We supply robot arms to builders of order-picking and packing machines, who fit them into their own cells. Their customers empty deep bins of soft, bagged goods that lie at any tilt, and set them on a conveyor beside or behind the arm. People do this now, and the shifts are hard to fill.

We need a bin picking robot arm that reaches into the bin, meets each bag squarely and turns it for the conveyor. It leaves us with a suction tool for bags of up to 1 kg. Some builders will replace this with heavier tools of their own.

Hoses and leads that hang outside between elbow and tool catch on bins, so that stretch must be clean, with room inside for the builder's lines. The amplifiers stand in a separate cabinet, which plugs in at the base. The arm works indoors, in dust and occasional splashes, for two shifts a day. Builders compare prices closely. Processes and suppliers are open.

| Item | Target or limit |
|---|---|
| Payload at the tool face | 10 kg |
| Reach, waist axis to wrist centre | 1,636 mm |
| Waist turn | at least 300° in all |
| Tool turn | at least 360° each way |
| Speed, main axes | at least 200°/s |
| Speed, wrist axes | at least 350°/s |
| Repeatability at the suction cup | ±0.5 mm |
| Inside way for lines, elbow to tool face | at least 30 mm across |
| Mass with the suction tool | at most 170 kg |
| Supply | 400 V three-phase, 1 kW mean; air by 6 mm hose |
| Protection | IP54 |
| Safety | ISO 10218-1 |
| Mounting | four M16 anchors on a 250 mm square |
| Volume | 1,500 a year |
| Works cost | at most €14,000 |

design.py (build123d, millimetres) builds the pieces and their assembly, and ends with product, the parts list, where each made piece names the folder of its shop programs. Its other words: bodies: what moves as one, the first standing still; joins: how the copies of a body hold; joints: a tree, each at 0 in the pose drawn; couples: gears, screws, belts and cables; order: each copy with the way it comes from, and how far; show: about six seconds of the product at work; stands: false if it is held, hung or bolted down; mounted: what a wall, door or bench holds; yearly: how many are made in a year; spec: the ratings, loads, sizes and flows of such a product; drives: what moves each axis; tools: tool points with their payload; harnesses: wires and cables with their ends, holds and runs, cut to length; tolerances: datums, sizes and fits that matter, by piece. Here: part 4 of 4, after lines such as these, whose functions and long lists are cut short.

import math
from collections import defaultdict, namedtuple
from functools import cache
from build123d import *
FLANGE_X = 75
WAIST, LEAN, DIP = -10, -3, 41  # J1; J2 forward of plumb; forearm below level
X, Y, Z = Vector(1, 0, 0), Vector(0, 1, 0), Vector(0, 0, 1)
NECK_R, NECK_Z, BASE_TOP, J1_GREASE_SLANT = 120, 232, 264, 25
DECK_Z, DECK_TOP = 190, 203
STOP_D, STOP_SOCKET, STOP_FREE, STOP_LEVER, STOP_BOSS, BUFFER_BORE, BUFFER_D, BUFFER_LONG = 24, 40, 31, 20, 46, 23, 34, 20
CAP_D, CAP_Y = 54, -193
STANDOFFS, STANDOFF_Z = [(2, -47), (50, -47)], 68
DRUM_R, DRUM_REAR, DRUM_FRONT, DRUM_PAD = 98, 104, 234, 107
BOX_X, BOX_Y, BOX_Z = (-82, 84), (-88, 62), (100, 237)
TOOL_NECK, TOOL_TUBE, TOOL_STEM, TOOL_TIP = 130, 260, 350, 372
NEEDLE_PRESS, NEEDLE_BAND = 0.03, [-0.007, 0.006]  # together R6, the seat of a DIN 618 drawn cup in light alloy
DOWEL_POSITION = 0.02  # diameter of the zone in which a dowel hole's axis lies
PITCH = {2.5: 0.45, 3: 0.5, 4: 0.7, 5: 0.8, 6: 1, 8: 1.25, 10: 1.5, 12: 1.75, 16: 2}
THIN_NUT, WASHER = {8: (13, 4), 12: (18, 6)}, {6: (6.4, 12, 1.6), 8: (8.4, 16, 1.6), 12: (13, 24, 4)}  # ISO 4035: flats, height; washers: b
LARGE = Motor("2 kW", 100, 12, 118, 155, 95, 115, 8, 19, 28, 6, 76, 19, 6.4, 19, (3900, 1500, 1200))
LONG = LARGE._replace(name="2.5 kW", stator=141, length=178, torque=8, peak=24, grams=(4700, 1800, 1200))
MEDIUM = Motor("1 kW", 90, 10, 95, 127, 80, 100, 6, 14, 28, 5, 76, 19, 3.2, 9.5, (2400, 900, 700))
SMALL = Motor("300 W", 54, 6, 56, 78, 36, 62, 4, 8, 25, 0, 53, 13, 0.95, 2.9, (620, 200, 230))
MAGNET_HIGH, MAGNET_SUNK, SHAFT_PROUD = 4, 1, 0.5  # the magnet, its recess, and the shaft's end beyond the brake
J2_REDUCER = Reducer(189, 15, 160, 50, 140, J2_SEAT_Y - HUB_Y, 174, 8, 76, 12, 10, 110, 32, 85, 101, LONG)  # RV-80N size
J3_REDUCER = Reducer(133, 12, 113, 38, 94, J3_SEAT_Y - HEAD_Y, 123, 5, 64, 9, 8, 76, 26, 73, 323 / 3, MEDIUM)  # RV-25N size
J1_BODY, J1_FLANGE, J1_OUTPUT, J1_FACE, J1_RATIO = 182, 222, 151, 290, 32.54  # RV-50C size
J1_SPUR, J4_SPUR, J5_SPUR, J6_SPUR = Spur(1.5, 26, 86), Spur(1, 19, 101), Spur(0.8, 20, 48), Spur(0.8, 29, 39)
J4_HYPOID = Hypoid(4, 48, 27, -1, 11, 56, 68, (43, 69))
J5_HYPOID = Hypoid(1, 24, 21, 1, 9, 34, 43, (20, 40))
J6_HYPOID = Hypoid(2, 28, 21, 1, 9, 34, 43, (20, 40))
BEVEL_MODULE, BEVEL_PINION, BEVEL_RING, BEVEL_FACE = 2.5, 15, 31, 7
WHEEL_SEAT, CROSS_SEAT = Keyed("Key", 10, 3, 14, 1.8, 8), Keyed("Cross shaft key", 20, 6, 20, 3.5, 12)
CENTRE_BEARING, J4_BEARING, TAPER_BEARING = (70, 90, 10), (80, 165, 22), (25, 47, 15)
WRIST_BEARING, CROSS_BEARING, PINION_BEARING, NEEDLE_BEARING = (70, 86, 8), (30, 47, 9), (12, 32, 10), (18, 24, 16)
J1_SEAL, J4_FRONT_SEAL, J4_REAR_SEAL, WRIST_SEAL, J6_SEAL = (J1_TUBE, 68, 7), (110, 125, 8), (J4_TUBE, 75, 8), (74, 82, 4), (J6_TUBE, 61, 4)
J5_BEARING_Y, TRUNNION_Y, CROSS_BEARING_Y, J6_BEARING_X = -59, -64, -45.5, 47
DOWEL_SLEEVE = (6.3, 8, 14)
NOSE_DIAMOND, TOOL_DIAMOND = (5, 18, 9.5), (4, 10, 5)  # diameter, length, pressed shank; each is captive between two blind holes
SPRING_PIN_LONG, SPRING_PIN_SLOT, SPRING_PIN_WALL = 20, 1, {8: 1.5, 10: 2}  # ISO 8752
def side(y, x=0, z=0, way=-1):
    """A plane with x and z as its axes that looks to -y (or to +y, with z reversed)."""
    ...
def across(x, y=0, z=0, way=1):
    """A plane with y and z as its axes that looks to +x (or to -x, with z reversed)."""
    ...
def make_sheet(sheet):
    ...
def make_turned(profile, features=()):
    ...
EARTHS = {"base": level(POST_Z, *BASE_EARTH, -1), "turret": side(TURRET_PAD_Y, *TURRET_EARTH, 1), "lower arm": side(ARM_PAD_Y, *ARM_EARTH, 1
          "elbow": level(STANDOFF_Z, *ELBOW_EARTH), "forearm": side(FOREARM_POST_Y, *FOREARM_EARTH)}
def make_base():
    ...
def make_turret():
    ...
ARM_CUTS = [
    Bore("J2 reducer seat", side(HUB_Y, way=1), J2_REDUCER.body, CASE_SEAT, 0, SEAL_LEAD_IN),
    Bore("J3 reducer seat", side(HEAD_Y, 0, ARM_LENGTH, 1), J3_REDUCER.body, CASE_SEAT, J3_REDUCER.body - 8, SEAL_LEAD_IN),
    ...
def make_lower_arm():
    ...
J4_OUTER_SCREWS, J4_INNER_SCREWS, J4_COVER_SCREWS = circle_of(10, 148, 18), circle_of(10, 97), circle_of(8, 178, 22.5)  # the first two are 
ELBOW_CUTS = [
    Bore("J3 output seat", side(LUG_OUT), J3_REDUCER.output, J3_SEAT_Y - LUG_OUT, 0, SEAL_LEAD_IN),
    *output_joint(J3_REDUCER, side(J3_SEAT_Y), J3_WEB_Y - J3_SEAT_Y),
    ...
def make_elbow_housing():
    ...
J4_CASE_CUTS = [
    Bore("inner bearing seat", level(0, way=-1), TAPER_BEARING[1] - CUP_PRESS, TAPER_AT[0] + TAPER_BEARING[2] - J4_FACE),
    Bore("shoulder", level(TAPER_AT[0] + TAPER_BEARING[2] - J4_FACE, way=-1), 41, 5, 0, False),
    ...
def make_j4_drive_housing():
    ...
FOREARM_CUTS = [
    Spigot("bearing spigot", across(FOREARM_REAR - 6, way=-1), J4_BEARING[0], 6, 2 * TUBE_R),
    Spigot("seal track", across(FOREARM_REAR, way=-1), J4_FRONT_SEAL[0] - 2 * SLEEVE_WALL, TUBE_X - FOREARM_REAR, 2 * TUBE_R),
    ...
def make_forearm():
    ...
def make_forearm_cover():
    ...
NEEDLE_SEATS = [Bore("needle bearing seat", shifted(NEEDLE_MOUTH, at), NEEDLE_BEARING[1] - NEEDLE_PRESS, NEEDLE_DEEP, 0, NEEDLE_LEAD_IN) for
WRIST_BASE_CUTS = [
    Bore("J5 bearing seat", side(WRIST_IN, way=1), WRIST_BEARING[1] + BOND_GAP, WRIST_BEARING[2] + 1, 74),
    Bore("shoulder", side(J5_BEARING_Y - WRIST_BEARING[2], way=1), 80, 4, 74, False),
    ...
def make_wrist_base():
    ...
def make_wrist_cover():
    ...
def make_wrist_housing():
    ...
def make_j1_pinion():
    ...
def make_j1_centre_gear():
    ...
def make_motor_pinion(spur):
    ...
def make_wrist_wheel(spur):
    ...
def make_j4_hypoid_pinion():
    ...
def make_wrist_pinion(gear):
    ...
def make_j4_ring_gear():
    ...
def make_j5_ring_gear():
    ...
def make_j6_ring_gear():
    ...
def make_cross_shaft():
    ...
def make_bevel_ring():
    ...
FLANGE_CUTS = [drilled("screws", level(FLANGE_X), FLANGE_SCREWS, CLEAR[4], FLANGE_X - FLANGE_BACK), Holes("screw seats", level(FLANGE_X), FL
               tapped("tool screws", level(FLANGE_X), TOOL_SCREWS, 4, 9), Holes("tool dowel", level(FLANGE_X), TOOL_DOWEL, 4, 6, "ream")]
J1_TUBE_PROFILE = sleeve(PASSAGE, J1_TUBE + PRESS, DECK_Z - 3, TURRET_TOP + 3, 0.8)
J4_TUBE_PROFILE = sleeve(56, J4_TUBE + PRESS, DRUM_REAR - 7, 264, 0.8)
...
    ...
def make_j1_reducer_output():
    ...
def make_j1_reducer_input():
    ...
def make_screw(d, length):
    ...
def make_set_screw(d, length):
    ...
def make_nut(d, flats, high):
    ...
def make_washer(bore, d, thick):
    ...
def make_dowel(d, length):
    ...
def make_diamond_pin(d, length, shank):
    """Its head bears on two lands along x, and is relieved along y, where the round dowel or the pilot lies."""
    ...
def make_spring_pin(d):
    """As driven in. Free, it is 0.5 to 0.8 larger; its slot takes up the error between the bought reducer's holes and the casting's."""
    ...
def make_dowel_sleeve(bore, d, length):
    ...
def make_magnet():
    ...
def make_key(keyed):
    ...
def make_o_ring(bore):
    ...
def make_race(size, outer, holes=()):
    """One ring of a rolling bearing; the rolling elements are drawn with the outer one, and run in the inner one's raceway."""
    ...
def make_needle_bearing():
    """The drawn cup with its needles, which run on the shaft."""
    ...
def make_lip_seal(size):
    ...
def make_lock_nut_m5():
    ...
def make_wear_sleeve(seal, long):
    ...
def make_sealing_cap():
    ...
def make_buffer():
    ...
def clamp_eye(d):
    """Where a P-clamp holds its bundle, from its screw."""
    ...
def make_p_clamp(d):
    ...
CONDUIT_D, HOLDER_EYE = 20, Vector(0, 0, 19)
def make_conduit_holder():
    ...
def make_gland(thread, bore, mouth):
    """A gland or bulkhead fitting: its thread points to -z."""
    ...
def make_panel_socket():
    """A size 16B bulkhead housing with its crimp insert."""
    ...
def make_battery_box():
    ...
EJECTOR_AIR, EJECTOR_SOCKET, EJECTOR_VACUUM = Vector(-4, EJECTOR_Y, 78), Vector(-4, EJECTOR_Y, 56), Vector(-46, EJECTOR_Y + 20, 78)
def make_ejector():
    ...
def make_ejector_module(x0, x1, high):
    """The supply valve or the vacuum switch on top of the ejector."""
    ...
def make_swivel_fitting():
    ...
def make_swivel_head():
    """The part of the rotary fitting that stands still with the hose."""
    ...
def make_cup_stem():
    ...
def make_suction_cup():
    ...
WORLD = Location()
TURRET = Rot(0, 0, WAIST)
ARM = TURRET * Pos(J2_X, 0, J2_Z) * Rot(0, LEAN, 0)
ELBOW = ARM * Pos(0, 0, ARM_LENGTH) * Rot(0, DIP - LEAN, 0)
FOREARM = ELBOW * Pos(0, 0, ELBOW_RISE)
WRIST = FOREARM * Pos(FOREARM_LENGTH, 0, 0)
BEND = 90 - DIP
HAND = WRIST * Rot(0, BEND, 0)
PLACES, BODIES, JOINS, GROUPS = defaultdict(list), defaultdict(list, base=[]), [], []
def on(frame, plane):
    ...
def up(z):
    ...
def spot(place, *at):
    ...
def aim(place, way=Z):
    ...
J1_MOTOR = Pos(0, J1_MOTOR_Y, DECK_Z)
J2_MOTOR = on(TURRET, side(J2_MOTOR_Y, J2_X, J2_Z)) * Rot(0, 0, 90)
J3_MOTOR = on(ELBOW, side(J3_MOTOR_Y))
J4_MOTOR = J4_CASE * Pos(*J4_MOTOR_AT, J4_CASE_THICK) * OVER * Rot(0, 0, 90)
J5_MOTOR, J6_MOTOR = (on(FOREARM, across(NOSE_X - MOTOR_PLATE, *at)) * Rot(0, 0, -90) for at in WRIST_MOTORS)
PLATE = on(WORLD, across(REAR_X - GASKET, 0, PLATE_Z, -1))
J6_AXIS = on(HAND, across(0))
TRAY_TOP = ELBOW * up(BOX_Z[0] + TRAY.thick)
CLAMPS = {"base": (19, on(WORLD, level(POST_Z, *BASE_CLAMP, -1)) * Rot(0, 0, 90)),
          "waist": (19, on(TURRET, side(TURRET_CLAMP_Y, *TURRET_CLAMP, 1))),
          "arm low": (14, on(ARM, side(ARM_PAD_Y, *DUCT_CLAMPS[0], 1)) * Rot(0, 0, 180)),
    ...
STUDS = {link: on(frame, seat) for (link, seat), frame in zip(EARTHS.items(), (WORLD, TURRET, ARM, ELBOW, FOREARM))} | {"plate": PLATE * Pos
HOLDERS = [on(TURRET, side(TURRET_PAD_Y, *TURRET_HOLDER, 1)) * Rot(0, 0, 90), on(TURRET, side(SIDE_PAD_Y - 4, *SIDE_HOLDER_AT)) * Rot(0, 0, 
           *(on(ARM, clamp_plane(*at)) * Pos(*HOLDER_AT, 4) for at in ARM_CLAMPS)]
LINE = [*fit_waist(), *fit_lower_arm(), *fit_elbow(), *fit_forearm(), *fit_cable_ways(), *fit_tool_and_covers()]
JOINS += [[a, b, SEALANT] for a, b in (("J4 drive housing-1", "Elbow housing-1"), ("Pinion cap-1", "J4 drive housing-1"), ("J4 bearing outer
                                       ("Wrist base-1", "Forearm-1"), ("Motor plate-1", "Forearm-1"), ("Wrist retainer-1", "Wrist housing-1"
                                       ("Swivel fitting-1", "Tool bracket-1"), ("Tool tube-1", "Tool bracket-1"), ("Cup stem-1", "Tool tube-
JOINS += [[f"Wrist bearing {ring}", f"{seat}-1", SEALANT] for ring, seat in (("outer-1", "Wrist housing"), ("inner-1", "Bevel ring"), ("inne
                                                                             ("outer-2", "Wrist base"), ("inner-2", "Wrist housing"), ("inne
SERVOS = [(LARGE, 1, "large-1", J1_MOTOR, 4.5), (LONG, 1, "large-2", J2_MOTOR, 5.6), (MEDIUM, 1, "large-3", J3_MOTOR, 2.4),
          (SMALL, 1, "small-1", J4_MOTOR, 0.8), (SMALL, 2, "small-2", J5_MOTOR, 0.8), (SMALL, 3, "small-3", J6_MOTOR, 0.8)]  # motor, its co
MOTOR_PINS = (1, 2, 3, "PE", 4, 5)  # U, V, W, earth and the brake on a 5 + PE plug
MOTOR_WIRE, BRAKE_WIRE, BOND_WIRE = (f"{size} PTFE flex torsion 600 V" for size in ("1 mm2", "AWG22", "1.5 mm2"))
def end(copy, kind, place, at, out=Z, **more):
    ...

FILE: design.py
def copy_at(piece, place):
    return f"{piece}-{[spot(p) for p in PLACES[piece]].index(spot(place)) + 1}"


def hold(piece, place, eye, along=Y):
    return {"by": copy_at(piece, place), "at": spot(place, *eye), "along": aim(place, along)}


def breakout(body, at, along):
    place = {"base": WORLD, "turret": TURRET, "elbow": ELBOW, "forearm": FOREARM}[body]
    return {"body": body, "at": spot(place, *at), "along": aim(place, Vector(along).normalized())}


def led(place, *points):
    return [spot(place, *p) for p in points]


def covered(*via, cover="sleeve"):
    return {"via": list(via), "cover": cover}


ENDS = {name: end("Connector plate-1", "heavy-duty 40", PLATE, (*at, -5), -Z, row=aim(PLATE, X), drawn=f"Panel socket-{k}", amps=16, keyed="coding pins", fitted_in_place=True)
        for k, name, at in zip((1, 2), ("power", "signal"), SOCKETS)}
ENDS |= {"battery": end("Battery box-1", "lead", PLATE, (*BATTERY_AT, -3), -Z, row=aim(PLATE, X), pitch=3),
         **{name: {"by": kind, **breakout("base", at, along)} for name, kind, at, along in
            (("plus", "splice", (-160, 20, 170), (0, 1, -0.3)), ("minus", "splice", (-160, 45, 135), (0, -1, -1)), ("fan", "strip", (-160, -8, 100), (0.5, 0.15, -0.85)))},
         "air": end("Air inlet-1", "fitting", PLATE, (*AIR_INLET, -6), -Z),
         "supply": end("Ejector-1", "fitting", TRAY_TOP, EJECTOR_AIR, X), "vacuum": end("Ejector-1", "fitting", TRAY_TOP, EJECTOR_VACUUM, Y),
         "valve": end("Ejector-1", "M8 4", TRAY_TOP, EJECTOR_SOCKET, X, row=aim(TRAY_TOP, Y), fitted_in_place=True),
         "tool": end("Swivel head-1", "fitting", J6_AXIS, (0, 0, FLANGE_X - 23), -Z)}
for link, way in (("plate", -Y), ("base", -X), ("turret", -Y), ("lower arm", Vector(-0.6, 0.8, 0)), ("elbow", Y), ("forearm", -X)):
    ENDS[f"{link} earth"] = end(copy_at("Earth stud", STUDS[link] * up(1)), "ring M4", STUDS[link], (0, 0, 0), way, row=aim(STUDS[link]))
BONDS = ["power.PE", *(f"{link} earth.1" for link in ("plate", *EARTHS))]
WIRES = [["BAT", "battery.1", "plus.1", "AWG22 PTFE red", 0.01], ["0V", "battery.2", "minus.1", "AWG22 PTFE black", 0.01], ["SCREEN", "signal.PE", f"fan.{6 * len(SERVOS) + 1}", "0.75 mm2 grey"],
         *(["PE", a, b, f"{BOND_WIRE} green-yellow"] for a, b in zip(BONDS, BONDS[1:]))]
CABLES = [{"kind": "black PU hose", "d": 6, "from": "air", "to": "supply"}, {"kind": "black PU hose", "d": 6, "from": "vacuum", "to": "tool"},
          {"kind": "4x0.14 screened torsion robot cable", "d": 4, "from": "signal", "to": "valve",
           "cores": [[net, str(31 + k), str(k + 1), colour, 0.2] for k, (net, colour) in enumerate((("+24V", "brown"), ("VALVE", "white"), ("0V", "blue"), ("VACUUM", "black")))]}]
for n, (m, copy, socket, place, amps) in enumerate(SERVOS, 1):
    keyed = {"row": aim(place, X), "keyed": "axis sleeves and lead lengths"}
    ENDS[f"m{n}"] = end(f"Brake {m.name}-{copy}", "M12 power 6" if m is SMALL else "M17 6", place, power_socket(m), Y, **keyed)
    ENDS[f"e{n}"] = end(f"Encoder socket {socket}", "M8 6", place, (0, m.cap / 2 + 8, SOCKET_Z - m.length), Y, **keyed)
    leads = [*((f"{phase}{n}", f"{MOTOR_WIRE} {colour}", amps) for phase, colour in zip("UVW", ("red", "white", "black"))), ("PE", f"{MOTOR_WIRE} green-yellow", 0),
             (f"BK{n}+", f"{BRAKE_WIRE} brown", 0.8), (f"BK{n}-", f"{BRAKE_WIRE} blue", 0.8)]
    WIRES += [[net, f"power.{6 * n - 6 + k}", f"m{n}.{pin}", wire, load] for k, (pin, (net, wire, load)) in enumerate(zip(MOTOR_PINS, leads), 1)]
    # Each encoder cable is stripped in the base: four cores go on to the signal socket, and two to the battery's splices
    cores = [("+5V", "red"), ("0V", "black"), (f"SD{n}+", "green"), (f"SD{n}-", "yellow"), ("BAT", "white"), ("0V", "brown")]
    CABLES.append({"kind": "6x0.14 screened torsion robot cable", "d": 4, "from": "fan", "to": f"e{n}", "cores": [[net, str(6 * n - 6 + k), str(k), colour, 0.1] for k, (net, colour) in enumerate(cores, 1)]})
    WIRES += [[net, source, f"fan.{6 * n - 6 + k}", f"0.14 mm2 {colour}", 0.1]
              for k, ((net, colour), source) in enumerate(zip(cores, [*(f"signal.{4 * n - j}" for j in (3, 2, 1, 0)), "plus.1", "minus.1"]), 1)]

HOLDS = {name: hold(f"Harness clamp {d}", place, clamp_eye(d)) for name, (d, place) in CLAMPS.items()}
HOLDS |= {f"clip {k}": hold("Conduit holder", place, HOLDER_EYE) for k, place in enumerate(HOLDERS, 1)}
HOLDS |= {f"gland {d}": hold(f"Gland M{d}", PLACES[f"Gland M{d}"][0], (0, 0, 16), Z) for d in (20, 16)}
HOLDS |= {"inlet": breakout("base", (-105, 5.5, 58.5), X), "J1 fork": breakout("base", (15, 70, 52), (1, 0, -0.6)), "J2 fork": breakout("turret", (-78, 124, 440), Y), "J3 fork": breakout("elbow", (68, 40, 88), Y),
          "valve fork": breakout("elbow", (66, EJECTOR_Y, 165), X), "wrist fork": breakout("forearm", (548, 25, 1), X)}
CONDUIT = "conduit 14"
RUNS = [
    ["power", 115, "inlet"], ["signal", 58, "fan", 82, "inlet"], ["battery", 60, "plus", 60, "minus", 80, "fan"], ["air", 125, "inlet"], covered("inlet", 33, "base"),
    ["plate earth", 150, "inlet"], ["base earth", 50, "inlet"], ["waist", 125, *led(TURRET, (-35, -8, 520)), "turret earth"],
    ["arm low", 44, "lower arm earth"], ["tray", 70, *led(ELBOW, (80, 4, 82)), "elbow earth"], ["wrist fork", 58, "forearm earth"],
    covered("base", 130, *led(WORLD, (-25, 16, 58), (-8, 55, 58)), "J1 fork"), ["J1 fork", 55, "m1"], ["J1 fork", 95, "e1"],
    # Up the waist's axis the wires hang loose, without a sleeve, and each takes J1 as twist
    ["base", 510, *led(WORLD, (-10, 1, 84), (0, 0, 190), (0, 0, 300)), "waist"],
    covered("waist", 220, *led(TURRET, (-8, 30, 525), (-50, 70, 480)), "J2 fork"), covered("J2 fork", 60, "m2"), ["J2 fork", 130, *led(TURRET, (-60, 179, 448)), "e2"],
    covered("waist", 480, *led(TURRET, (-28, 25, 565), (-48, 55, 625), (-42, 5, 650), (-18, -48, 605), (0, -105, 610)), "arm low"),
    covered("arm low", 183, "arm high"),
    covered("arm high", 450, *led(ARM, (-50, -90, 500), (-76, -80, 590), (-66, -82, 685), (-5, -84, 724)), "elbow"),
    covered("elbow", 95, *led(ELBOW, (54, -72, 91)), "tray"),
    covered("tray", 67, "J3 fork"),
    covered("J3 fork", 150, *led(ELBOW, (64, 72, 92), (52, 84, 122), (22, 83, 138)), "m3"), ["J3 fork", 150, *led(ELBOW, (55, 95, 105), (20, 111, 110)), "e3"],
    covered("J3 fork", 135, *led(ELBOW, (52, 95, 78), (42, 125, 55)), "m4"), ["J3 fork", 185, *led(ELBOW, (48, 110, 80), (38, 150, 45)), "e4"],
    covered("tray", 285, *led(ELBOW, (66, 12, 112), (40, 28, 142), (-35, 28, 145), (-58, 14, 172), (-35, 1, 194)), "post"),
    # Along the forearm's axis, where the loose wires take J4 as twist
    ["post", 570, *led(FOREARM, (150, 0, 0), (300, 0, 0)), "forearm"], ["forearm", 28, "wrist fork"],
    *(["wrist fork", long, *led(FOREARM, (x, 40, way * 20)), f"{plug}{n}"] for n, way in ((5, -1), (6, 1)) for plug, x, long in (("m", 610, 105), ("e", 582, 90))),
    ["vacuum", 88, *led(ELBOW, (-40, -14, 190)), "post"],
    ["wrist fork", 500, *led(FOREARM, (605, 14, 0), (690, -4, 0), (740, 0, -10), (800, 0, 12), (870, 0, 55)), *led(HAND, (-30, 0, 0)), "tool"],
    # The tool's air and signals climb the outside of the lower arm
    covered("waist", 235, *led(TURRET, (-10, 30, 515), (-15, 45, 460), (-30, 5, 422)), "clip 1"),
    covered("clip 1", 335, *led(TURRET, (-148, -24, 388), (-146, -76, 324), (-80, -122, 298)), "clip 2", cover=CONDUIT),
    covered("clip 2", 470, *led(TURRET, (58, -172, 312), (58, -230, 380)), *led(ARM, (-60, -245, 20), (-120, -232, 100)), "clip 3", cover=CONDUIT),
    covered("clip 3", 332, *led(ARM, (-144, -226, 340)), "clip 4", cover=CONDUIT),
    covered("clip 4", 450, *led(ARM, (-85, -224, 610), (0, -215, 648)), *led(ELBOW, (110, -160, 55), (175, -114, 66)), "gland 20", cover=CONDUIT),
    covered("gland 20", 150, *led(ELBOW, (275, -112, 66), (298, -97, 42), (275, -78, 22)), "gland 16"),
    covered("gland 16", 260, *led(ELBOW, (125, -88, 40), (96, -82, 100), (92, -74, 150)), "valve fork"), ["valve fork", 75, "supply"], ["valve fork", 41, "valve"],
]
HARNESSES = [{"name": "Arm", "after": "Screw M6x45-1", "ends": ENDS, "holds": HOLDS, "runs": RUNS, "wires": WIRES, "cables": CABLES}]

# ---- Pieces
YELLOW, GREY, BLACK, STEEL = "#f0cf14 paint", "#36383c paint", "#18181a paint", "steel"
IRON, A356, ALUMINIUM, GEAR_STEEL, SHEET_STEEL, NBR = "cast iron", "aluminium A356", "aluminium 6061-T6", "case-hardening steel 16MnCr5", "steel DC01", "rubber NBR"
MADE = [(IRON, GREY, "Base"), (IRON, YELLOW, "Turret"),
        (A356, YELLOW, "Lower arm", "Elbow housing", "J4 drive housing", "Forearm", "Forearm cover"), (A356, GREY, "Wrist base", "Wrist cover", "Wrist housing"),
        (GEAR_STEEL, STEEL, "J1 pinion", "J1 centre gear", "J4 motor pinion", "J5 motor pinion", "J6 motor pinion", "J5 wheel", "J6 wheel", "J4 hypoid pinion", "J5 hypoid pinion",
         "J6 hypoid pinion", "J4 ring gear", "J5 ring gear", "J6 ring gear", "Cross shaft", "Bevel ring"),
        ("steel C45", "blackened steel", "Tool flange", "Wrist retainer"), ("steel C45", STEEL, "J1 guard tube", "J4 guard tube", "J6 guard tube", "Inner spacer", "J3 clamp ring"),
        ("structural steel S355", "blackened steel", "Stop pin", "Bearing plate"), ("spring steel", STEEL, *SHIMS),
        (ALUMINIUM, YELLOW, "J4 seal ring", "J4 rear cover"), (ALUMINIUM, "black anodised", "Tool bracket", "Tool tube"), (ALUMINIUM, "aluminium", "Motor plate"),
        (SHEET_STEEL, GREY, "Connector plate", "Bay cover"), (SHEET_STEEL, YELLOW, "Cable cover", "Valve box", "Pinion cap"), (SHEET_STEEL, BLACK, "Elbow bracket", "Valve tray"),
        ("mild steel S235", BLACK, "Conduit plate", "Side bracket"), (SHEET_STEEL, "zinc steel", "Cable post"),
        (NBR, "black rubber", "Plate gasket", "Forearm gasket", "Wrist gasket", "Encoder gasket large", "Encoder gasket small", "Encoder grommet"),
        ("PBT-GF30", "#c0281e plastic", "Encoder cap large", "Encoder cap small"), ("FR4", "green", "Encoder board")]


def thread(male, d, start, end, pitch=None):
    return {"male": male, "d": d, "pitch": pitch or PITCH[d], "from": list(start), "to": list(end)}


def axial(male, d, z0, z1, pitch=None):
    return thread(male, d, Z * z0, Z * z1, pitch)


def threads(taps):
    return [thread(False, f.d, f.plane.from_local_coords((*at, 0)), f.plane.from_local_coords((*at, -f.deep))) for f in taps for at in f.points]


def bought(name, finish, material, grams, taps=None):
    return {"bought": name, "finish": finish, "material": material, "grams": grams, **({"threads": taps} if taps else {})}


def by(size):
    return " x ".join(map(str, size))


PIECES = {name: {"folder": name.lower().replace(" ", "_"), "material": material, "finish": finish} for material, finish, *names in MADE for name in names}
PIECES["Tool bracket"]["threads"] = [axial(False, 16, TOOL_NECK, TOOL_NECK - 20), axial(False, 6, FLANGE_X - 3, FLANGE_X + 6)]
PIECES["Tool tube"]["threads"] = [axial(True, 16, TOOL_NECK - 17, TOOL_NECK - 4), axial(False, 10, TOOL_TUBE, TOOL_TUBE - 16)]
for m in (LARGE, LONG, MEDIUM, SMALL):
    name = f"AC servo motor 400 V {m.name}, {m.torque} N m rated, {m.peak} N m peak, 5000 rpm, {m.square} square, IP67, with shaft seal and 24 V spring brake"
    PIECES |= {f"Stator {m.name}": bought(name, BLACK, STEEL, m.grams[0]), f"Rotor {m.name}": bought(name, STEEL, STEEL, m.grams[1], m.key and threads([end_screw(m)])),
               f"Brake {m.name}": bought(name, BLACK, STEEL, m.grams[2], threads(brake_taps(m)))}
for axis, name, grams, taps in (("J1", "hollow cycloidal reducer of RV-50C size, 32.54:1, 490 N m", (5900, 8000, 700), (J1_CASE_TAPS, [], J1_INPUT_TAPS)),
                                ("J2", "cycloidal reducer of RV-80N size, 101:1, 784 N m", (4000, 5300, 250), ([], output_taps(J2_REDUCER), [])),
                                ("J3", "cycloidal reducer of RV-25N size, 107.67:1, 245 N m", (1800, 2000, 190), ([], output_taps(J3_REDUCER), []))):
    PIECES |= {f"{axis} reducer {part}": bought(name, "blackened steel", STEEL, g, threads(t)) for part, g, t in zip(("case", "output", "input"), grams, taps)}
MATCHED = "DB, matched back to back for light preload"  # both rings of each pair are clamped face to face, so the preload is ground into the bearings
for piece, name, size, grams in (("Centre gear bearing", "ball bearing 61814", CENTRE_BEARING, 140), ("J4 bearing", "crossed roller bearing RU124", J4_BEARING, 2600),
                                 ("Taper bearing", "tapered roller bearing 32005", TAPER_BEARING, 115), ("Wrist bearing", "crossed roller bearing RA7008", WRIST_BEARING, 100),
                                 ("Cross shaft bearing", f"angular contact ball bearing 7906 {MATCHED}", CROSS_BEARING, 50),
                                 ("Pinion bearing", f"angular contact ball bearing 7201 {MATCHED}", PINION_BEARING, 37)):
    PIECES |= {f"{piece} {ring}": bought(f"{name}, {by(size)}", "blackened steel" if size is J4_BEARING else STEEL, "bearing steel 100Cr6", grams * share) for ring, share in (("outer", 0.75), ("inner", 0.25))}
for piece, size in (("J1 seal", J1_SEAL), ("J4 front seal", J4_FRONT_SEAL), ("J4 rear seal", J4_REAR_SEAL), ("Wrist seal", WRIST_SEAL), ("J6 seal", J6_SEAL)):
    PIECES[piece] = bought(f"rotary shaft lip seal {by(size)}", "black rubber", NBR, round(size[1] * size[2] / 25))
for name in PLACES:
    for start, standard in (("Screw ", "ISO4762 {}"), ("Set screw ", "ISO4026 {}"), ("Plug ", "ISO4026 {}"), ("Dowel ", "ISO2338 {}"), ("O ring ", "ORING {}x2"), ("Washer ", "ISO7089 {}"), ("Nut ", "ISO4035 {}")):
        if name.startswith(start):
            PIECES[name] = {"bought": standard.format(name[len(start):]), **({"finish": "blackened steel"} if "ISO4" in standard else {})}
PIECES |= {
    "Encoder magnet": {"bought": f"MAGNET 6x{MAGNET_HIGH}"},  # magnetised across its diameter
    **{f"Encoder socket {size}": bought(f"M8 6-pin angled board socket, {size}", "black plastic", "PBT-GF30", 6) for size in ("large", "small")},
    "Earth stud": {"bought": "ISO4762 M4x6"},
    "Earth lock washer": bought("serrated lock washer DIN 6798 A 4.3", "zinc steel", STEEL, 0.2),
    **{f"{axis} wear sleeve": bought(f"shaft wear sleeve for a {seal[0]} mm lip seal", "stainless steel", "stainless steel 304", seal[0] // 7) for axis, seal in (("J4", J4_FRONT_SEAL), ("J5", WRIST_SEAL))},
    "Lock nut M5": {"bought": "ISO7040 M5"},
    "Washer M12": bought(f"hardened washer {by(WASHER[12])}", STEEL, STEEL, 10),
    "End washer": bought("shaft end washer 6.4 x 24 x 2", STEEL, STEEL, 7),
    "Lock nut": bought("self-locking bearing nut M25x1.5, all-metal prevailing torque", STEEL, STEEL, 22, [axial(False, 25, 0, 7, 1.5)]),
    **{k.name: bought(f"parallel key DIN 6885 A {by((k.key, k.key, k.long))}", STEEL, "steel C45", grams) for k, grams in ((WHEEL_SEAT, 1), (CROSS_SEAT, 5))},
    "Needle bearing": bought(f"drawn cup needle roller bearing HK1816, {by(NEEDLE_BEARING)}", STEEL, "bearing steel 100Cr6", 18),
    **{f"Spring pin {d}x{SPRING_PIN_LONG}": bought(f"slotted spring pin ISO 8752, {by((d, SPRING_PIN_LONG))}", "blackened steel", "spring steel", grams) for d, grams in ((8, 5), (10, 8))},
    **{f"Diamond pin {d}x{long}": bought(f"hardened diamond locating pin {by((d, long))}, shank m6, head g6", STEEL, STEEL, grams) for (d, long, _), grams in ((NOSE_DIAMOND, 2), (TOOL_DIAMOND, 1))},
    "Dowel sleeve": bought(f"hollow dowel pin {by(DOWEL_SLEEVE)}", STEEL, STEEL, 2),
    "Sealing cap": bought(f"sealing end cap {CAP_D} x 7", "#d4b612 paint", NBR, 18),  # a steel cup in 0.7 of rubber, which the bore squeezes 18%; drawn as one
    "Buffer": bought(f"urethane spring tube {BUFFER_BORE} x {BUFFER_D} x {BUFFER_LONG}, 90 Shore A", "black rubber", "TPU", 11),
    **{f"Harness clamp {d}": bought(f"cushioned P-clip {d} mm", "zinc steel", STEEL, d) for d in (19, 14, 13)},
    "Conduit holder": bought("conduit clip with lid, 20 mm", "black plastic", "PA6", 14),
    **{f"Gland M{d}": bought(f"cable gland M{d}x1.5", "black plastic", "PA6", 10, [axial(True, d, 0, -10, 1.5)]) for d in (20, 16)},
    **{f"Gland nut M{d}": bought(f"gland lock nut M{d}x1.5", "nickel", "brass C360", 6, [axial(False, d, 0, 4, 1.5)]) for d in (20, 16)},
    "Air inlet": bought("push-in bulkhead fitting 6 mm, M16x1.5", "nickel", "brass C360", 28, [axial(True, 16, 0, -10, 1.5)]),
    "Panel socket": bought("heavy-duty bulkhead socket size 16B, 40 crimp contacts and PE, 500 V 16 A", GREY, "aluminium A380", 190),
    "Battery box": bought("battery box 6 V with four alkaline cells, 0.5 A fuse and leads", "black plastic", "ABS", 170),
    "Standoff": bought("spacer sleeve 6.6 x 14 x 32", "blackened steel", STEEL, 30),
    **{name: bought("vacuum ejector unit, IP65, with 24 V 1 W supply valve and vacuum switch", finish, "PBT-GF30", grams)
       for name, finish, grams in (("Ejector", "grey plastic", 120), ("Air valve", "white plastic", 25), ("Vacuum switch", "black plastic", 15))},
    **{name: bought("rotary push-in fitting 6 mm, M6", "nickel", "brass C360", 6, taps) for name, taps in (("Swivel fitting", [axial(True, 6, 0, -6)]), ("Swivel head", None))},
    "Cup stem": bought("suction cup stem 90 long, M10", "stainless steel", "stainless steel 304", 55, [axial(True, 10, TOOL_TUBE, TOOL_TUBE - 12)]),
    "Suction cup": bought("bellows suction cup 35 mm", "#e8dcd0 plastic", "silicone", 6),
}


def hinge(name, parent, body, place, span=None):
    return {"name": name, "type": "hinge", "on": parent, "moves": body, "at": spot(place), "axis": aim(place), **({"range": list(span)} if span else {})}


def couple(follows, drive, ratio, follower, driver, **more):
    return {"follows": follows, "drive": drive, "ratio": ratio, "between": [follower + "-1", driver + "-1"], **more}


def drive(axis, m, number, rated, peak, speed, **more):
    return {"joint": axis, "by": [f"Stator {m.name}-{number}", f"Rotor {m.name}-{number}"], "rated": rated, "peak": peak, "speed": speed, "brake": True, **more}


def dowel_holes(*features, more=()):
    """The dowel holes of one face are reamed in one set-up, and measured."""
    return {"features": [*({"at": spot(f.plane.location, *at, -f.deep / 2), "d": f.d, "size": "H7", "position": DOWEL_POSITION} for f in features for at in f.points), *more]}


def banded(bores, band):
    return [{"at": spot(f.plane.location, 0, 0, -f.deep / 2), "d": f.d, "size": band} for f in bores]


def named(name, features):
    return next(f for f in features if f.name == name)


def placed(name, piece):
    return [place * piece for place in PLACES[name]]


def pose(j1, lean, dip, seconds, j4=0, bend=None, j6=0):
    return {"move": {"J1": j1, "J2": lean - LEAN, "J3": DIP - LEAN - dip + lean, "J4": j4, "J5": (90 - dip if bend is None else bend) - BEND, "J6": j6}, "seconds": seconds}


if __name__ == "__main__":
    assembly = Compound(children=[
        *placed("Base", make_base()),  # Base
        *placed("Turret", make_turret()),  # Turret
        *placed("Lower arm", make_lower_arm()),  # Lower arm
        *placed("Elbow housing", make_elbow_housing()),  # Elbow housing
        *placed("J4 drive housing", make_j4_drive_housing()),  # J4 drive housing
        *placed("Forearm", make_forearm()),  # Forearm
        *placed("Forearm cover", make_forearm_cover()),  # Forearm cover
        *placed("Wrist base", make_wrist_base()),  # Wrist base
        *placed("Wrist cover", make_wrist_cover()),  # Wrist cover
        *placed("Wrist housing", make_wrist_housing()),  # Wrist housing
        *placed("J1 pinion", make_j1_pinion()),  # J1 pinion
        *placed("J1 centre gear", make_j1_centre_gear()),  # J1 centre gear
        *placed("J4 motor pinion", make_motor_pinion(J4_SPUR)),  # J4 motor pinion
        *placed("J5 motor pinion", make_motor_pinion(J5_SPUR)),  # J5 motor pinion
        *placed("J6 motor pinion", make_motor_pinion(J6_SPUR)),  # J6 motor pinion
        *placed("J5 wheel", make_wrist_wheel(J5_SPUR)),  # J5 wheel
        *placed("J6 wheel", make_wrist_wheel(J6_SPUR)),  # J6 wheel
        *placed("J4 hypoid pinion", make_j4_hypoid_pinion()),  # J4 hypoid pinion
        *placed("J5 hypoid pinion", make_wrist_pinion(J5_HYPOID)),  # J5 hypoid pinion
        *placed("J6 hypoid pinion", make_wrist_pinion(J6_HYPOID)),  # J6 hypoid pinion
        *placed("J4 ring gear", make_j4_ring_gear()),  # J4 ring gear
        *placed("J5 ring gear", make_j5_ring_gear()),  # J5 ring gear
        *placed("J6 ring gear", make_j6_ring_gear()),  # J6 ring gear
        *placed("Cross shaft", make_cross_shaft()),  # Cross shaft
        *placed("Bevel ring", make_bevel_ring()),  # Bevel ring
        *placed("Tool flange", make_tool_flange()),  # Tool flange
        *placed("Wrist retainer", make_wrist_retainer()),  # Wrist retainer
        *placed("J1 guard tube", make_turned(J1_TUBE_PROFILE)),  # J1 guard tube
        *placed("J4 guard tube", make_turned(J4_TUBE_PROFILE)),  # J4 guard tube
        *placed("J6 guard tube", make_turned(J6_TUBE_PROFILE)),  # J6 guard tube
        *placed("Inner spacer", make_turned(INNER_SPACER_PROFILE)),  # Inner spacer
        *placed("Stop pin", make_turned(STOP_PIN_PROFILE)),  # Stop pin
        *placed("J3 clamp ring", make_sheet(CLAMP_RING)),  # J3 clamp ring
        *placed("J4 seal ring", make_j4_seal_ring()),  # J4 seal ring
        *placed("J4 rear cover", make_j4_rear_cover()),  # J4 rear cover
        *placed("Tool bracket", make_tool_bracket()),  # Tool bracket
        *placed("Tool tube", make_turned(TOOL_TUBE_PROFILE)),  # Tool tube
        *placed("Motor plate", make_plate(MOTOR_PLATE_SHEET, MOTOR_PLATE_CUTS)),  # Motor plate
        *placed("Connector plate", make_sheet(CONNECTOR_PLATE)),  # Connector plate
        *placed("Bay cover", make_sheet(BAY_COVER)),  # Bay cover
        *placed("Cable cover", make_sheet(CABLE_COVER)),  # Cable cover
        *placed("Valve box", make_sheet(VALVE_BOX)),  # Valve box
        *placed("Pinion cap", make_sheet(PINION_CAP)),  # Pinion cap
        *placed("Elbow bracket", make_sheet(ELBOW_BRACKET)),  # Elbow bracket
        *placed("Valve tray", make_sheet(TRAY)),  # Valve tray
        *placed("Conduit plate", make_sheet(CONDUIT_PLATE)),  # Conduit plate
        *placed("Side bracket", make_sheet(SIDE_BRACKET)),  # Side bracket
        *placed("Cable post", make_sheet(J4_POST)),  # Cable post
        *placed("Bearing plate", make_plate(BEARING_PLATE, BEARING_PLATE_CUTS)),  # Bearing plate
        *placed("J4 shim", make_sheet(SHIMS["J4 shim"])),  # J4 shim
        *placed("Wrist shim", make_sheet(SHIMS["Wrist shim"])),  # Wrist shim
        *placed("J6 ring shim", make_sheet(SHIMS["J6 ring shim"])),  # J6 ring shim
        *placed("Cross bearing shim", make_sheet(SHIMS["Cross bearing shim"])),  # Cross bearing shim
        *placed("Pinion shim", make_sheet(SHIMS["Pinion shim"])),  # Pinion shim
        *placed("Plate gasket", make_sheet(PLATE_GASKET)),  # Plate gasket
        *placed("Forearm gasket", make_sheet(COVER_GASKET)),  # Forearm gasket
        *placed("Wrist gasket", make_sheet(WRIST_GASKET)),  # Wrist gasket
        *placed("Encoder gasket large", make_sheet(cap_gasket(LARGE.cap))),  # Encoder gasket large
        *placed("Encoder gasket small", make_sheet(cap_gasket(SMALL.cap))),  # Encoder gasket small
        *placed("Encoder grommet", make_sheet(GROMMET)),  # Encoder grommet
        *placed("Encoder cap large", make_encoder_cap(LARGE.cap)),  # Encoder cap large
        *placed("Encoder cap small", make_encoder_cap(SMALL.cap)),  # Encoder cap small
        *placed("Encoder board", make_encoder_board()),  # Encoder board
        *placed("Stator 2 kW", make_stator(LARGE)),  # Stator 2 kW
        *placed("Rotor 2 kW", make_rotor(LARGE)),  # Rotor 2 kW
        *placed("Brake 2 kW", make_brake(LARGE)),  # Brake 2 kW
        *placed("Stator 2.5 kW", make_stator(LONG)),  # Stator 2.5 kW
        *placed("Rotor 2.5 kW", make_rotor(LONG)),  # Rotor 2.5 kW
        *placed("Brake 2.5 kW", make_brake(LONG)),  # Brake 2.5 kW
        *placed("Stator 1 kW", make_stator(MEDIUM)),  # Stator 1 kW
        *placed("Rotor 1 kW", make_rotor(MEDIUM)),  # Rotor 1 kW
        *placed("Brake 1 kW", make_brake(MEDIUM)),  # Brake 1 kW
        *placed("Stator 300 W", make_stator(SMALL)),  # Stator 300 W
        *placed("Rotor 300 W", make_rotor(SMALL)),  # Rotor 300 W
        *placed("Brake 300 W", make_brake(SMALL)),  # Brake 300 W
        *placed("J1 reducer case", make_j1_reducer_case()),  # J1 reducer case
        *placed("J1 reducer output", make_j1_reducer_output()),  # J1 reducer output
        *placed("J1 reducer input", make_j1_reducer_input()),  # J1 reducer input
        *placed("J2 reducer case", make_reducer_case(J2_REDUCER)),  # J2 reducer case
        *placed("J2 reducer output", make_reducer_output(J2_REDUCER)),  # J2 reducer output
        *placed("J2 reducer input", make_reducer_input(J2_REDUCER)),  # J2 reducer input
        *placed("J3 reducer case", make_reducer_case(J3_REDUCER)),  # J3 reducer case
        *placed("J3 reducer output", make_reducer_output(J3_REDUCER)),  # J3 reducer output
        *placed("J3 reducer input", make_reducer_input(J3_REDUCER)),  # J3 reducer input
        *placed("Centre gear bearing outer", make_race(CENTRE_BEARING, True)),  # Centre gear bearing outer
        *placed("Centre gear bearing inner", make_race(CENTRE_BEARING, False)),  # Centre gear bearing inner
        *placed("J4 bearing outer", make_race(J4_BEARING, True, J4_OUTER_SCREWS)),  # J4 bearing outer
        *placed("J4 bearing inner", make_race(J4_BEARING, False, J4_INNER_SCREWS)),  # J4 bearing inner
        *placed("Taper bearing outer", make_race(TAPER_BEARING, True)),  # Taper bearing outer
        *placed("Taper bearing inner", make_race(TAPER_BEARING, False)),  # Taper bearing inner
        *placed("Wrist bearing outer", make_race(WRIST_BEARING, True)),  # Wrist bearing outer
        *placed("Wrist bearing inner", make_race(WRIST_BEARING, False)),  # Wrist bearing inner
        *placed("Cross shaft bearing outer", make_race(CROSS_BEARING, True)),  # Cross shaft bearing outer
        *placed("Cross shaft bearing inner", make_race(CROSS_BEARING, False)),  # Cross shaft bearing inner
        *placed("Pinion bearing outer", make_race(PINION_BEARING, True)),  # Pinion bearing outer
        *placed("Pinion bearing inner", make_race(PINION_BEARING, False)),  # Pinion bearing inner
        *placed("J1 seal", make_lip_seal(J1_SEAL)),  # J1 seal
        *placed("J4 front seal", make_lip_seal(J4_FRONT_SEAL)),  # J4 front seal
        *placed("J4 rear seal", make_lip_seal(J4_REAR_SEAL)),  # J4 rear seal
        *placed("Wrist seal", make_lip_seal(WRIST_SEAL)),  # Wrist seal
        *placed("J6 seal", make_lip_seal(J6_SEAL)),  # J6 seal

        *placed("Spring pin 10x20", make_spring_pin(10)),  # Spring pin 10x20
        *placed("Spring pin 8x20", make_spring_pin(8)),  # Spring pin 8x20
        *placed("Plug M8x8", make_set_screw(8, 8)),  # Plug M8x8
        *placed("Set screw M3x4", make_set_screw(3, 4)),  # Set screw M3x4
        *placed("Dowel 5x16", make_dowel(5, 16)),  # Dowel 5x16
        *placed("Washer M6", make_washer(*WASHER[6])),  # Washer M6
        *placed("Washer M8", make_washer(*WASHER[8])),  # Washer M8
        *placed("Washer M12", make_washer(*WASHER[12])),  # Washer M12
        *placed("Nut M8", make_nut(8, *THIN_NUT[8])),  # Nut M8
        *placed("Nut M12", make_nut(12, *THIN_NUT[12])),  # Nut M12
        *placed("Diamond pin 5x18", make_diamond_pin(*NOSE_DIAMOND)),  # Diamond pin 5x18
        *placed("Diamond pin 4x10", make_diamond_pin(*TOOL_DIAMOND)),  # Diamond pin 4x10
        *placed("Encoder magnet", make_magnet()),  # Encoder magnet
        *placed("Encoder socket large", make_encoder_socket(LARGE.cap)),  # Encoder socket large
        *placed("Encoder socket small", make_encoder_socket(SMALL.cap)),  # Encoder socket small
        *placed("Earth stud", make_screw(4, 6)),  # Earth stud
        *placed("Earth lock washer", make_washer(4.3, 8, 1)),  # Earth lock washer
        *placed("J4 wear sleeve", make_wear_sleeve(J4_FRONT_SEAL, 12.5)),  # J4 wear sleeve
        *placed("J5 wear sleeve", make_wear_sleeve(WRIST_SEAL, 8)),  # J5 wear sleeve
        *placed("Lock nut M5", make_lock_nut_m5()),  # Lock nut M5
        *placed("End washer", make_washer(6.4, 24, 2)),  # End washer
        *placed("Lock nut", make_nut(25, 32, 7)),  # Lock nut
        *placed("Key", make_key(WHEEL_SEAT)),  # Key
        *placed("Cross shaft key", make_key(CROSS_SEAT)),  # Cross shaft key
        *placed("Needle bearing", make_needle_bearing()),  # Needle bearing
        *placed("Dowel sleeve", make_dowel_sleeve(*DOWEL_SLEEVE)),  # Dowel sleeve
        *placed("Sealing cap", make_sealing_cap()),  # Sealing cap
        *placed("Buffer", make_buffer()),  # Buffer
        *placed("Harness clamp 19", make_p_clamp(19)),  # Harness clamp 19
        *placed("Harness clamp 14", make_p_clamp(14)),  # Harness clamp 14
        *placed("Harness clamp 13", make_p_clamp(13)),  # Harness clamp 13
        *placed("Conduit holder", make_conduit_holder()),  # Conduit holder
        *placed("Gland M20", make_gland(20, 12, CONDUIT_D)),  # Gland M20
        *placed("Gland M16", make_gland(16, 10, 10)),  # Gland M16
        *placed("Gland nut M20", make_nut(20, 25, 4)),  # Gland nut M20
        *placed("Gland nut M16", make_nut(16, 21, 4)),  # Gland nut M16
        *placed("Air inlet", make_gland(16, 6, 6)),  # Air inlet
        *placed("Panel socket", make_panel_socket()),  # Panel socket
        *placed("Battery box", make_battery_box()),  # Battery box
        *placed("Standoff", make_washer(6.6, 14, BOX_Z[0] - STANDOFF_Z)),  # Standoff
        *placed("Ejector", make_ejector()),  # Ejector
        *placed("Air valve", make_ejector_module(-56, -32, 26)),  # Air valve
        *placed("Vacuum switch", make_ejector_module(-30, -12, 18)),  # Vacuum switch
        *placed("Swivel fitting", make_swivel_fitting()),  # Swivel fitting
        *placed("Swivel head", make_swivel_head()),  # Swivel head
        *placed("Cup stem", make_cup_stem()),  # Cup stem
        *placed("Suction cup", make_suction_cup()),  # Suction cup
        *placed("O ring 33", make_o_ring(33)),  # O ring 33
        *placed("O ring 77", make_o_ring(77)),  # O ring 77
        *placed("O ring 91", make_o_ring(91)),  # O ring 91
        *placed("O ring 92", make_o_ring(92)),  # O ring 92
        *placed("O ring 110", make_o_ring(110)),  # O ring 110
        *placed("O ring 137", make_o_ring(137)),  # O ring 137
        *placed("O ring 148", make_o_ring(148)),  # O ring 148
        *placed("O ring 157", make_o_ring(157)),  # O ring 157
        *placed("O ring 159", make_o_ring(159)),  # O ring 159
        *placed("O ring 179", make_o_ring(179)),  # O ring 179
        *placed("Screw M2.5x6", make_screw(2.5, 6)),  # Screw M2.5x6
        *placed("Screw M3x5", make_screw(3, 5)),  # Screw M3x5
        *placed("Screw M3x8", make_screw(3, 8)),  # Screw M3x8
        *placed("Screw M3x10", make_screw(3, 10)),  # Screw M3x10
        *placed("Screw M3x25", make_screw(3, 25)),  # Screw M3x25
        *placed("Screw M4x8", make_screw(4, 8)),  # Screw M4x8
        *placed("Screw M4x10", make_screw(4, 10)),  # Screw M4x10
        *placed("Screw M4x12", make_screw(4, 12)),  # Screw M4x12
        *placed("Screw M4x14", make_screw(4, 14)),  # Screw M4x14
        *placed("Screw M4x16", make_screw(4, 16)),  # Screw M4x16
        *placed("Screw M4x20", make_screw(4, 20)),  # Screw M4x20
        *placed("Screw M5x10", make_screw(5, 10)),  # Screw M5x10
        *placed("Screw M5x12", make_screw(5, 12)),  # Screw M5x12
        *placed("Screw M5x14", make_screw(5, 14)),  # Screw M5x14
        *placed("Screw M5x16", make_screw(5, 16)),  # Screw M5x16
        *placed("Screw M5x20", make_screw(5, 20)),  # Screw M5x20
        *placed("Screw M5x22", make_screw(5, 22)),  # Screw M5x22
        *placed("Screw M5x40", make_screw(5, 40)),  # Screw M5x40
        *placed("Screw M5x55", make_screw(5, 55)),  # Screw M5x55
        *placed("Screw M5x65", make_screw(5, 65)),  # Screw M5x65
        *placed("Screw M5x70", make_screw(5, 70)),  # Screw M5x70
        *placed("Screw M6x14", make_screw(6, 14)),  # Screw M6x14
        *placed("Screw M6x20", make_screw(6, 20)),  # Screw M6x20
        *placed("Screw M6x45", make_screw(6, 45)),  # Screw M6x45
        *placed("Screw M6x70", make_screw(6, 70)),  # Screw M6x70
        *placed("Screw M6x95", make_screw(6, 95)),  # Screw M6x95
        *placed("Screw M8x25", make_screw(8, 25)),  # Screw M8x25
        *placed("Screw M8x30", make_screw(8, 30)),  # Screw M8x30
        *placed("Screw M8x35", make_screw(8, 35)),  # Screw M8x35
        *placed("Screw M8x60", make_screw(8, 60)),  # Screw M8x60
        *placed("Screw M8x85", make_screw(8, 85)),  # Screw M8x85
        *placed("Screw M10x30", make_screw(10, 30)),  # Screw M10x30
    ])

product = {
    "name": "Six-axis bin picking robot, 10 kg at 1,636 mm",
    "yearly": 1500,
    "pieces": PIECES,
    "bodies": dict(BODIES),
    "joins": JOINS,
    "joints": [
        hinge("J1", "base", "turret", up(BASE_TOP), (-170 - WAIST, 170 - WAIST)),
        hinge("J2", "turret", "lower arm", on(ARM, side(-70, way=1)), (-90 - LEAN, 145 - LEAN)),
        # The elbow's own angle; the controller counts J3 against the horizon, and uses 455 of the 500 degrees that this gives with J2
        hinge("J3", "lower arm", "elbow", on(ELBOW, side(-90)), (-80 + DIP - LEAN, 185 + DIP - LEAN)),
        hinge("J4", "elbow", "forearm", on(FOREARM, across(DRUM_FRONT)), (-190, 190)),
        # The bare flange's range; with this tool on it the controller must stop at 140 degrees each way
        hinge("J5", "forearm", "wrist", on(WRIST, side(J5_BEARING_Y - 4, way=1)), (-180 - BEND, 180 - BEND)),
        hinge("J6", "wrist", "flange", J6_AXIS * up(J6_BEARING_X + 4), (-450, 450)),
        hinge("centre gear", "base", "centre gear", up(DECK_TOP + 5)),
        *(hinge(f"J{k} rotor", parent, f"J{k} rotor", place) for k, parent, place in
          ((1, "base", J1_MOTOR), (2, "turret", J2_MOTOR), (3, "elbow", J3_MOTOR), (4, "elbow", J4_MOTOR), (5, "forearm", J5_MOTOR), (6, "forearm", J6_MOTOR))),
        *(hinge(f"J{k} pinion", parent, f"J{k} pinion", PLACES[f"J{k} hypoid pinion"][0] * up(130)) for k, parent in ((4, "elbow"), (5, "forearm"), (6, "forearm"))),
        hinge("cross shaft", "wrist", "cross shaft", on(HAND, side(CROSS_BEARING_Y - 9, way=1))),
    ],
    "couples": [
        couple("centre gear", "J1", -J1_RATIO, "J1 reducer input", "J1 reducer output", unit=True),
        couple("J1 rotor", "centre gear", -J1_SPUR.wheel / J1_SPUR.pinion, "J1 pinion", "J1 centre gear"),
        couple("J2 rotor", "J2", J2_REDUCER.ratio - 1, "J2 reducer input", "J2 reducer case", unit=True),
        couple("J3 rotor", "J3", J3_REDUCER.ratio - 1, "J3 reducer input", "J3 reducer output", unit=True),
        couple("J4 pinion", "J4", -J4_HYPOID.teeth / J4_HYPOID.starts, "J4 hypoid pinion", "J4 ring gear"),
        couple("J4 rotor", "J4 pinion", J4_SPUR.wheel / J4_SPUR.pinion, "J4 motor pinion", "J4 hypoid pinion"),
        couple("J5 pinion", "J5", -J5_HYPOID.teeth / J5_HYPOID.starts, "J5 hypoid pinion", "J5 ring gear"),
        couple("J5 rotor", "J5 pinion", J5_SPUR.wheel / J5_SPUR.pinion, "J5 motor pinion", "J5 wheel"),
        couple("cross shaft", "J6", BEVEL_RING / BEVEL_PINION, "Cross shaft", "Bevel ring"),
        # The wrist is a differential: this pinion follows the sum of the cross shaft's turn and J5's
        couple("J6 pinion", "cross shaft", J6_HYPOID.teeth / J6_HYPOID.starts, "J6 hypoid pinion", "J6 ring gear"),
        couple("J6 rotor", "J6 pinion", J6_SPUR.wheel / J6_SPUR.pinion, "J6 motor pinion", "J6 wheel"),
    ],
    # The lesser of motor torque x ratio x efficiency (0.8 to 0.85 cycloidal, 0.6 to 0.75 hypoid) and what the gearing bears:
    # the reducers limit J1 and J3, and the teeth the peaks of J5 and J6
    "drives": [drive("J1", LARGE, 1, 490, 1225, 260), drive("J2", LONG, 1, 645, 1930, 240), drive("J3", MEDIUM, 1, 245, 612, 260),
               drive("J4", SMALL, 1, 45, 130, 430), drive("J5", SMALL, 2, 35, 65, 450), drive("J6", SMALL, 3, 22, 35, 720, **{"with": "J5"})],
    "tools": [{"on": "Tool flange-1", "at": spot(J6_AXIS, 0, 0, FLANGE_X), "payload_kg": 10}],
    "tolerances": {"Elbow housing": dowel_holes(named("drive housing dowels", ELBOW_CUTS)), "J4 drive housing": dowel_holes(named("dowels", J4_CASE_CUTS)),
                   "Forearm": dowel_holes(named("wrist dowels", FOREARM_CUTS)), "Wrist base": dowel_holes(named("dowels", WRIST_BASE_CUTS), more=banded(NEEDLE_SEATS, NEEDLE_BAND)),
                   "Tool flange": dowel_holes(named("tool dowel", FLANGE_CUTS)), "Tool bracket": dowel_holes(named("dowel", TOOL_BRACKET_CUTS))},
    "harnesses": HARNESSES,
    "order": GROUPS + LINE,
    "show": [pose(0, 1, 44, 0.6), pose(0, -18, 8, 1), pose(40, -2, 4, 1.2, j6=90), pose(40, 2, 12, 0.5, j6=90), pose(15, -14, 5, 1, 100, 50, -120), pose(-12, -10, 20, 1.2, -95, 45, 200), pose(0, LEAN, DIP, 1)],
    "stands": False,
    "mounted": ["Base-1"],
    # 160 kg for the parts as drawn, and an estimated 4 kg for leads, hoses, grease and oil
    "spec": {"grams": 164000, "volts": 400, "watts": 1000, "ip": 54,
             "flows": [{"of": "air", "bar": 0.9, "in": spot(J6_AXIS, 0, 0, TOOL_STEM), "out": spot(J6_AXIS, 0, 0, FLANGE_X), "bore": 3}]},
}
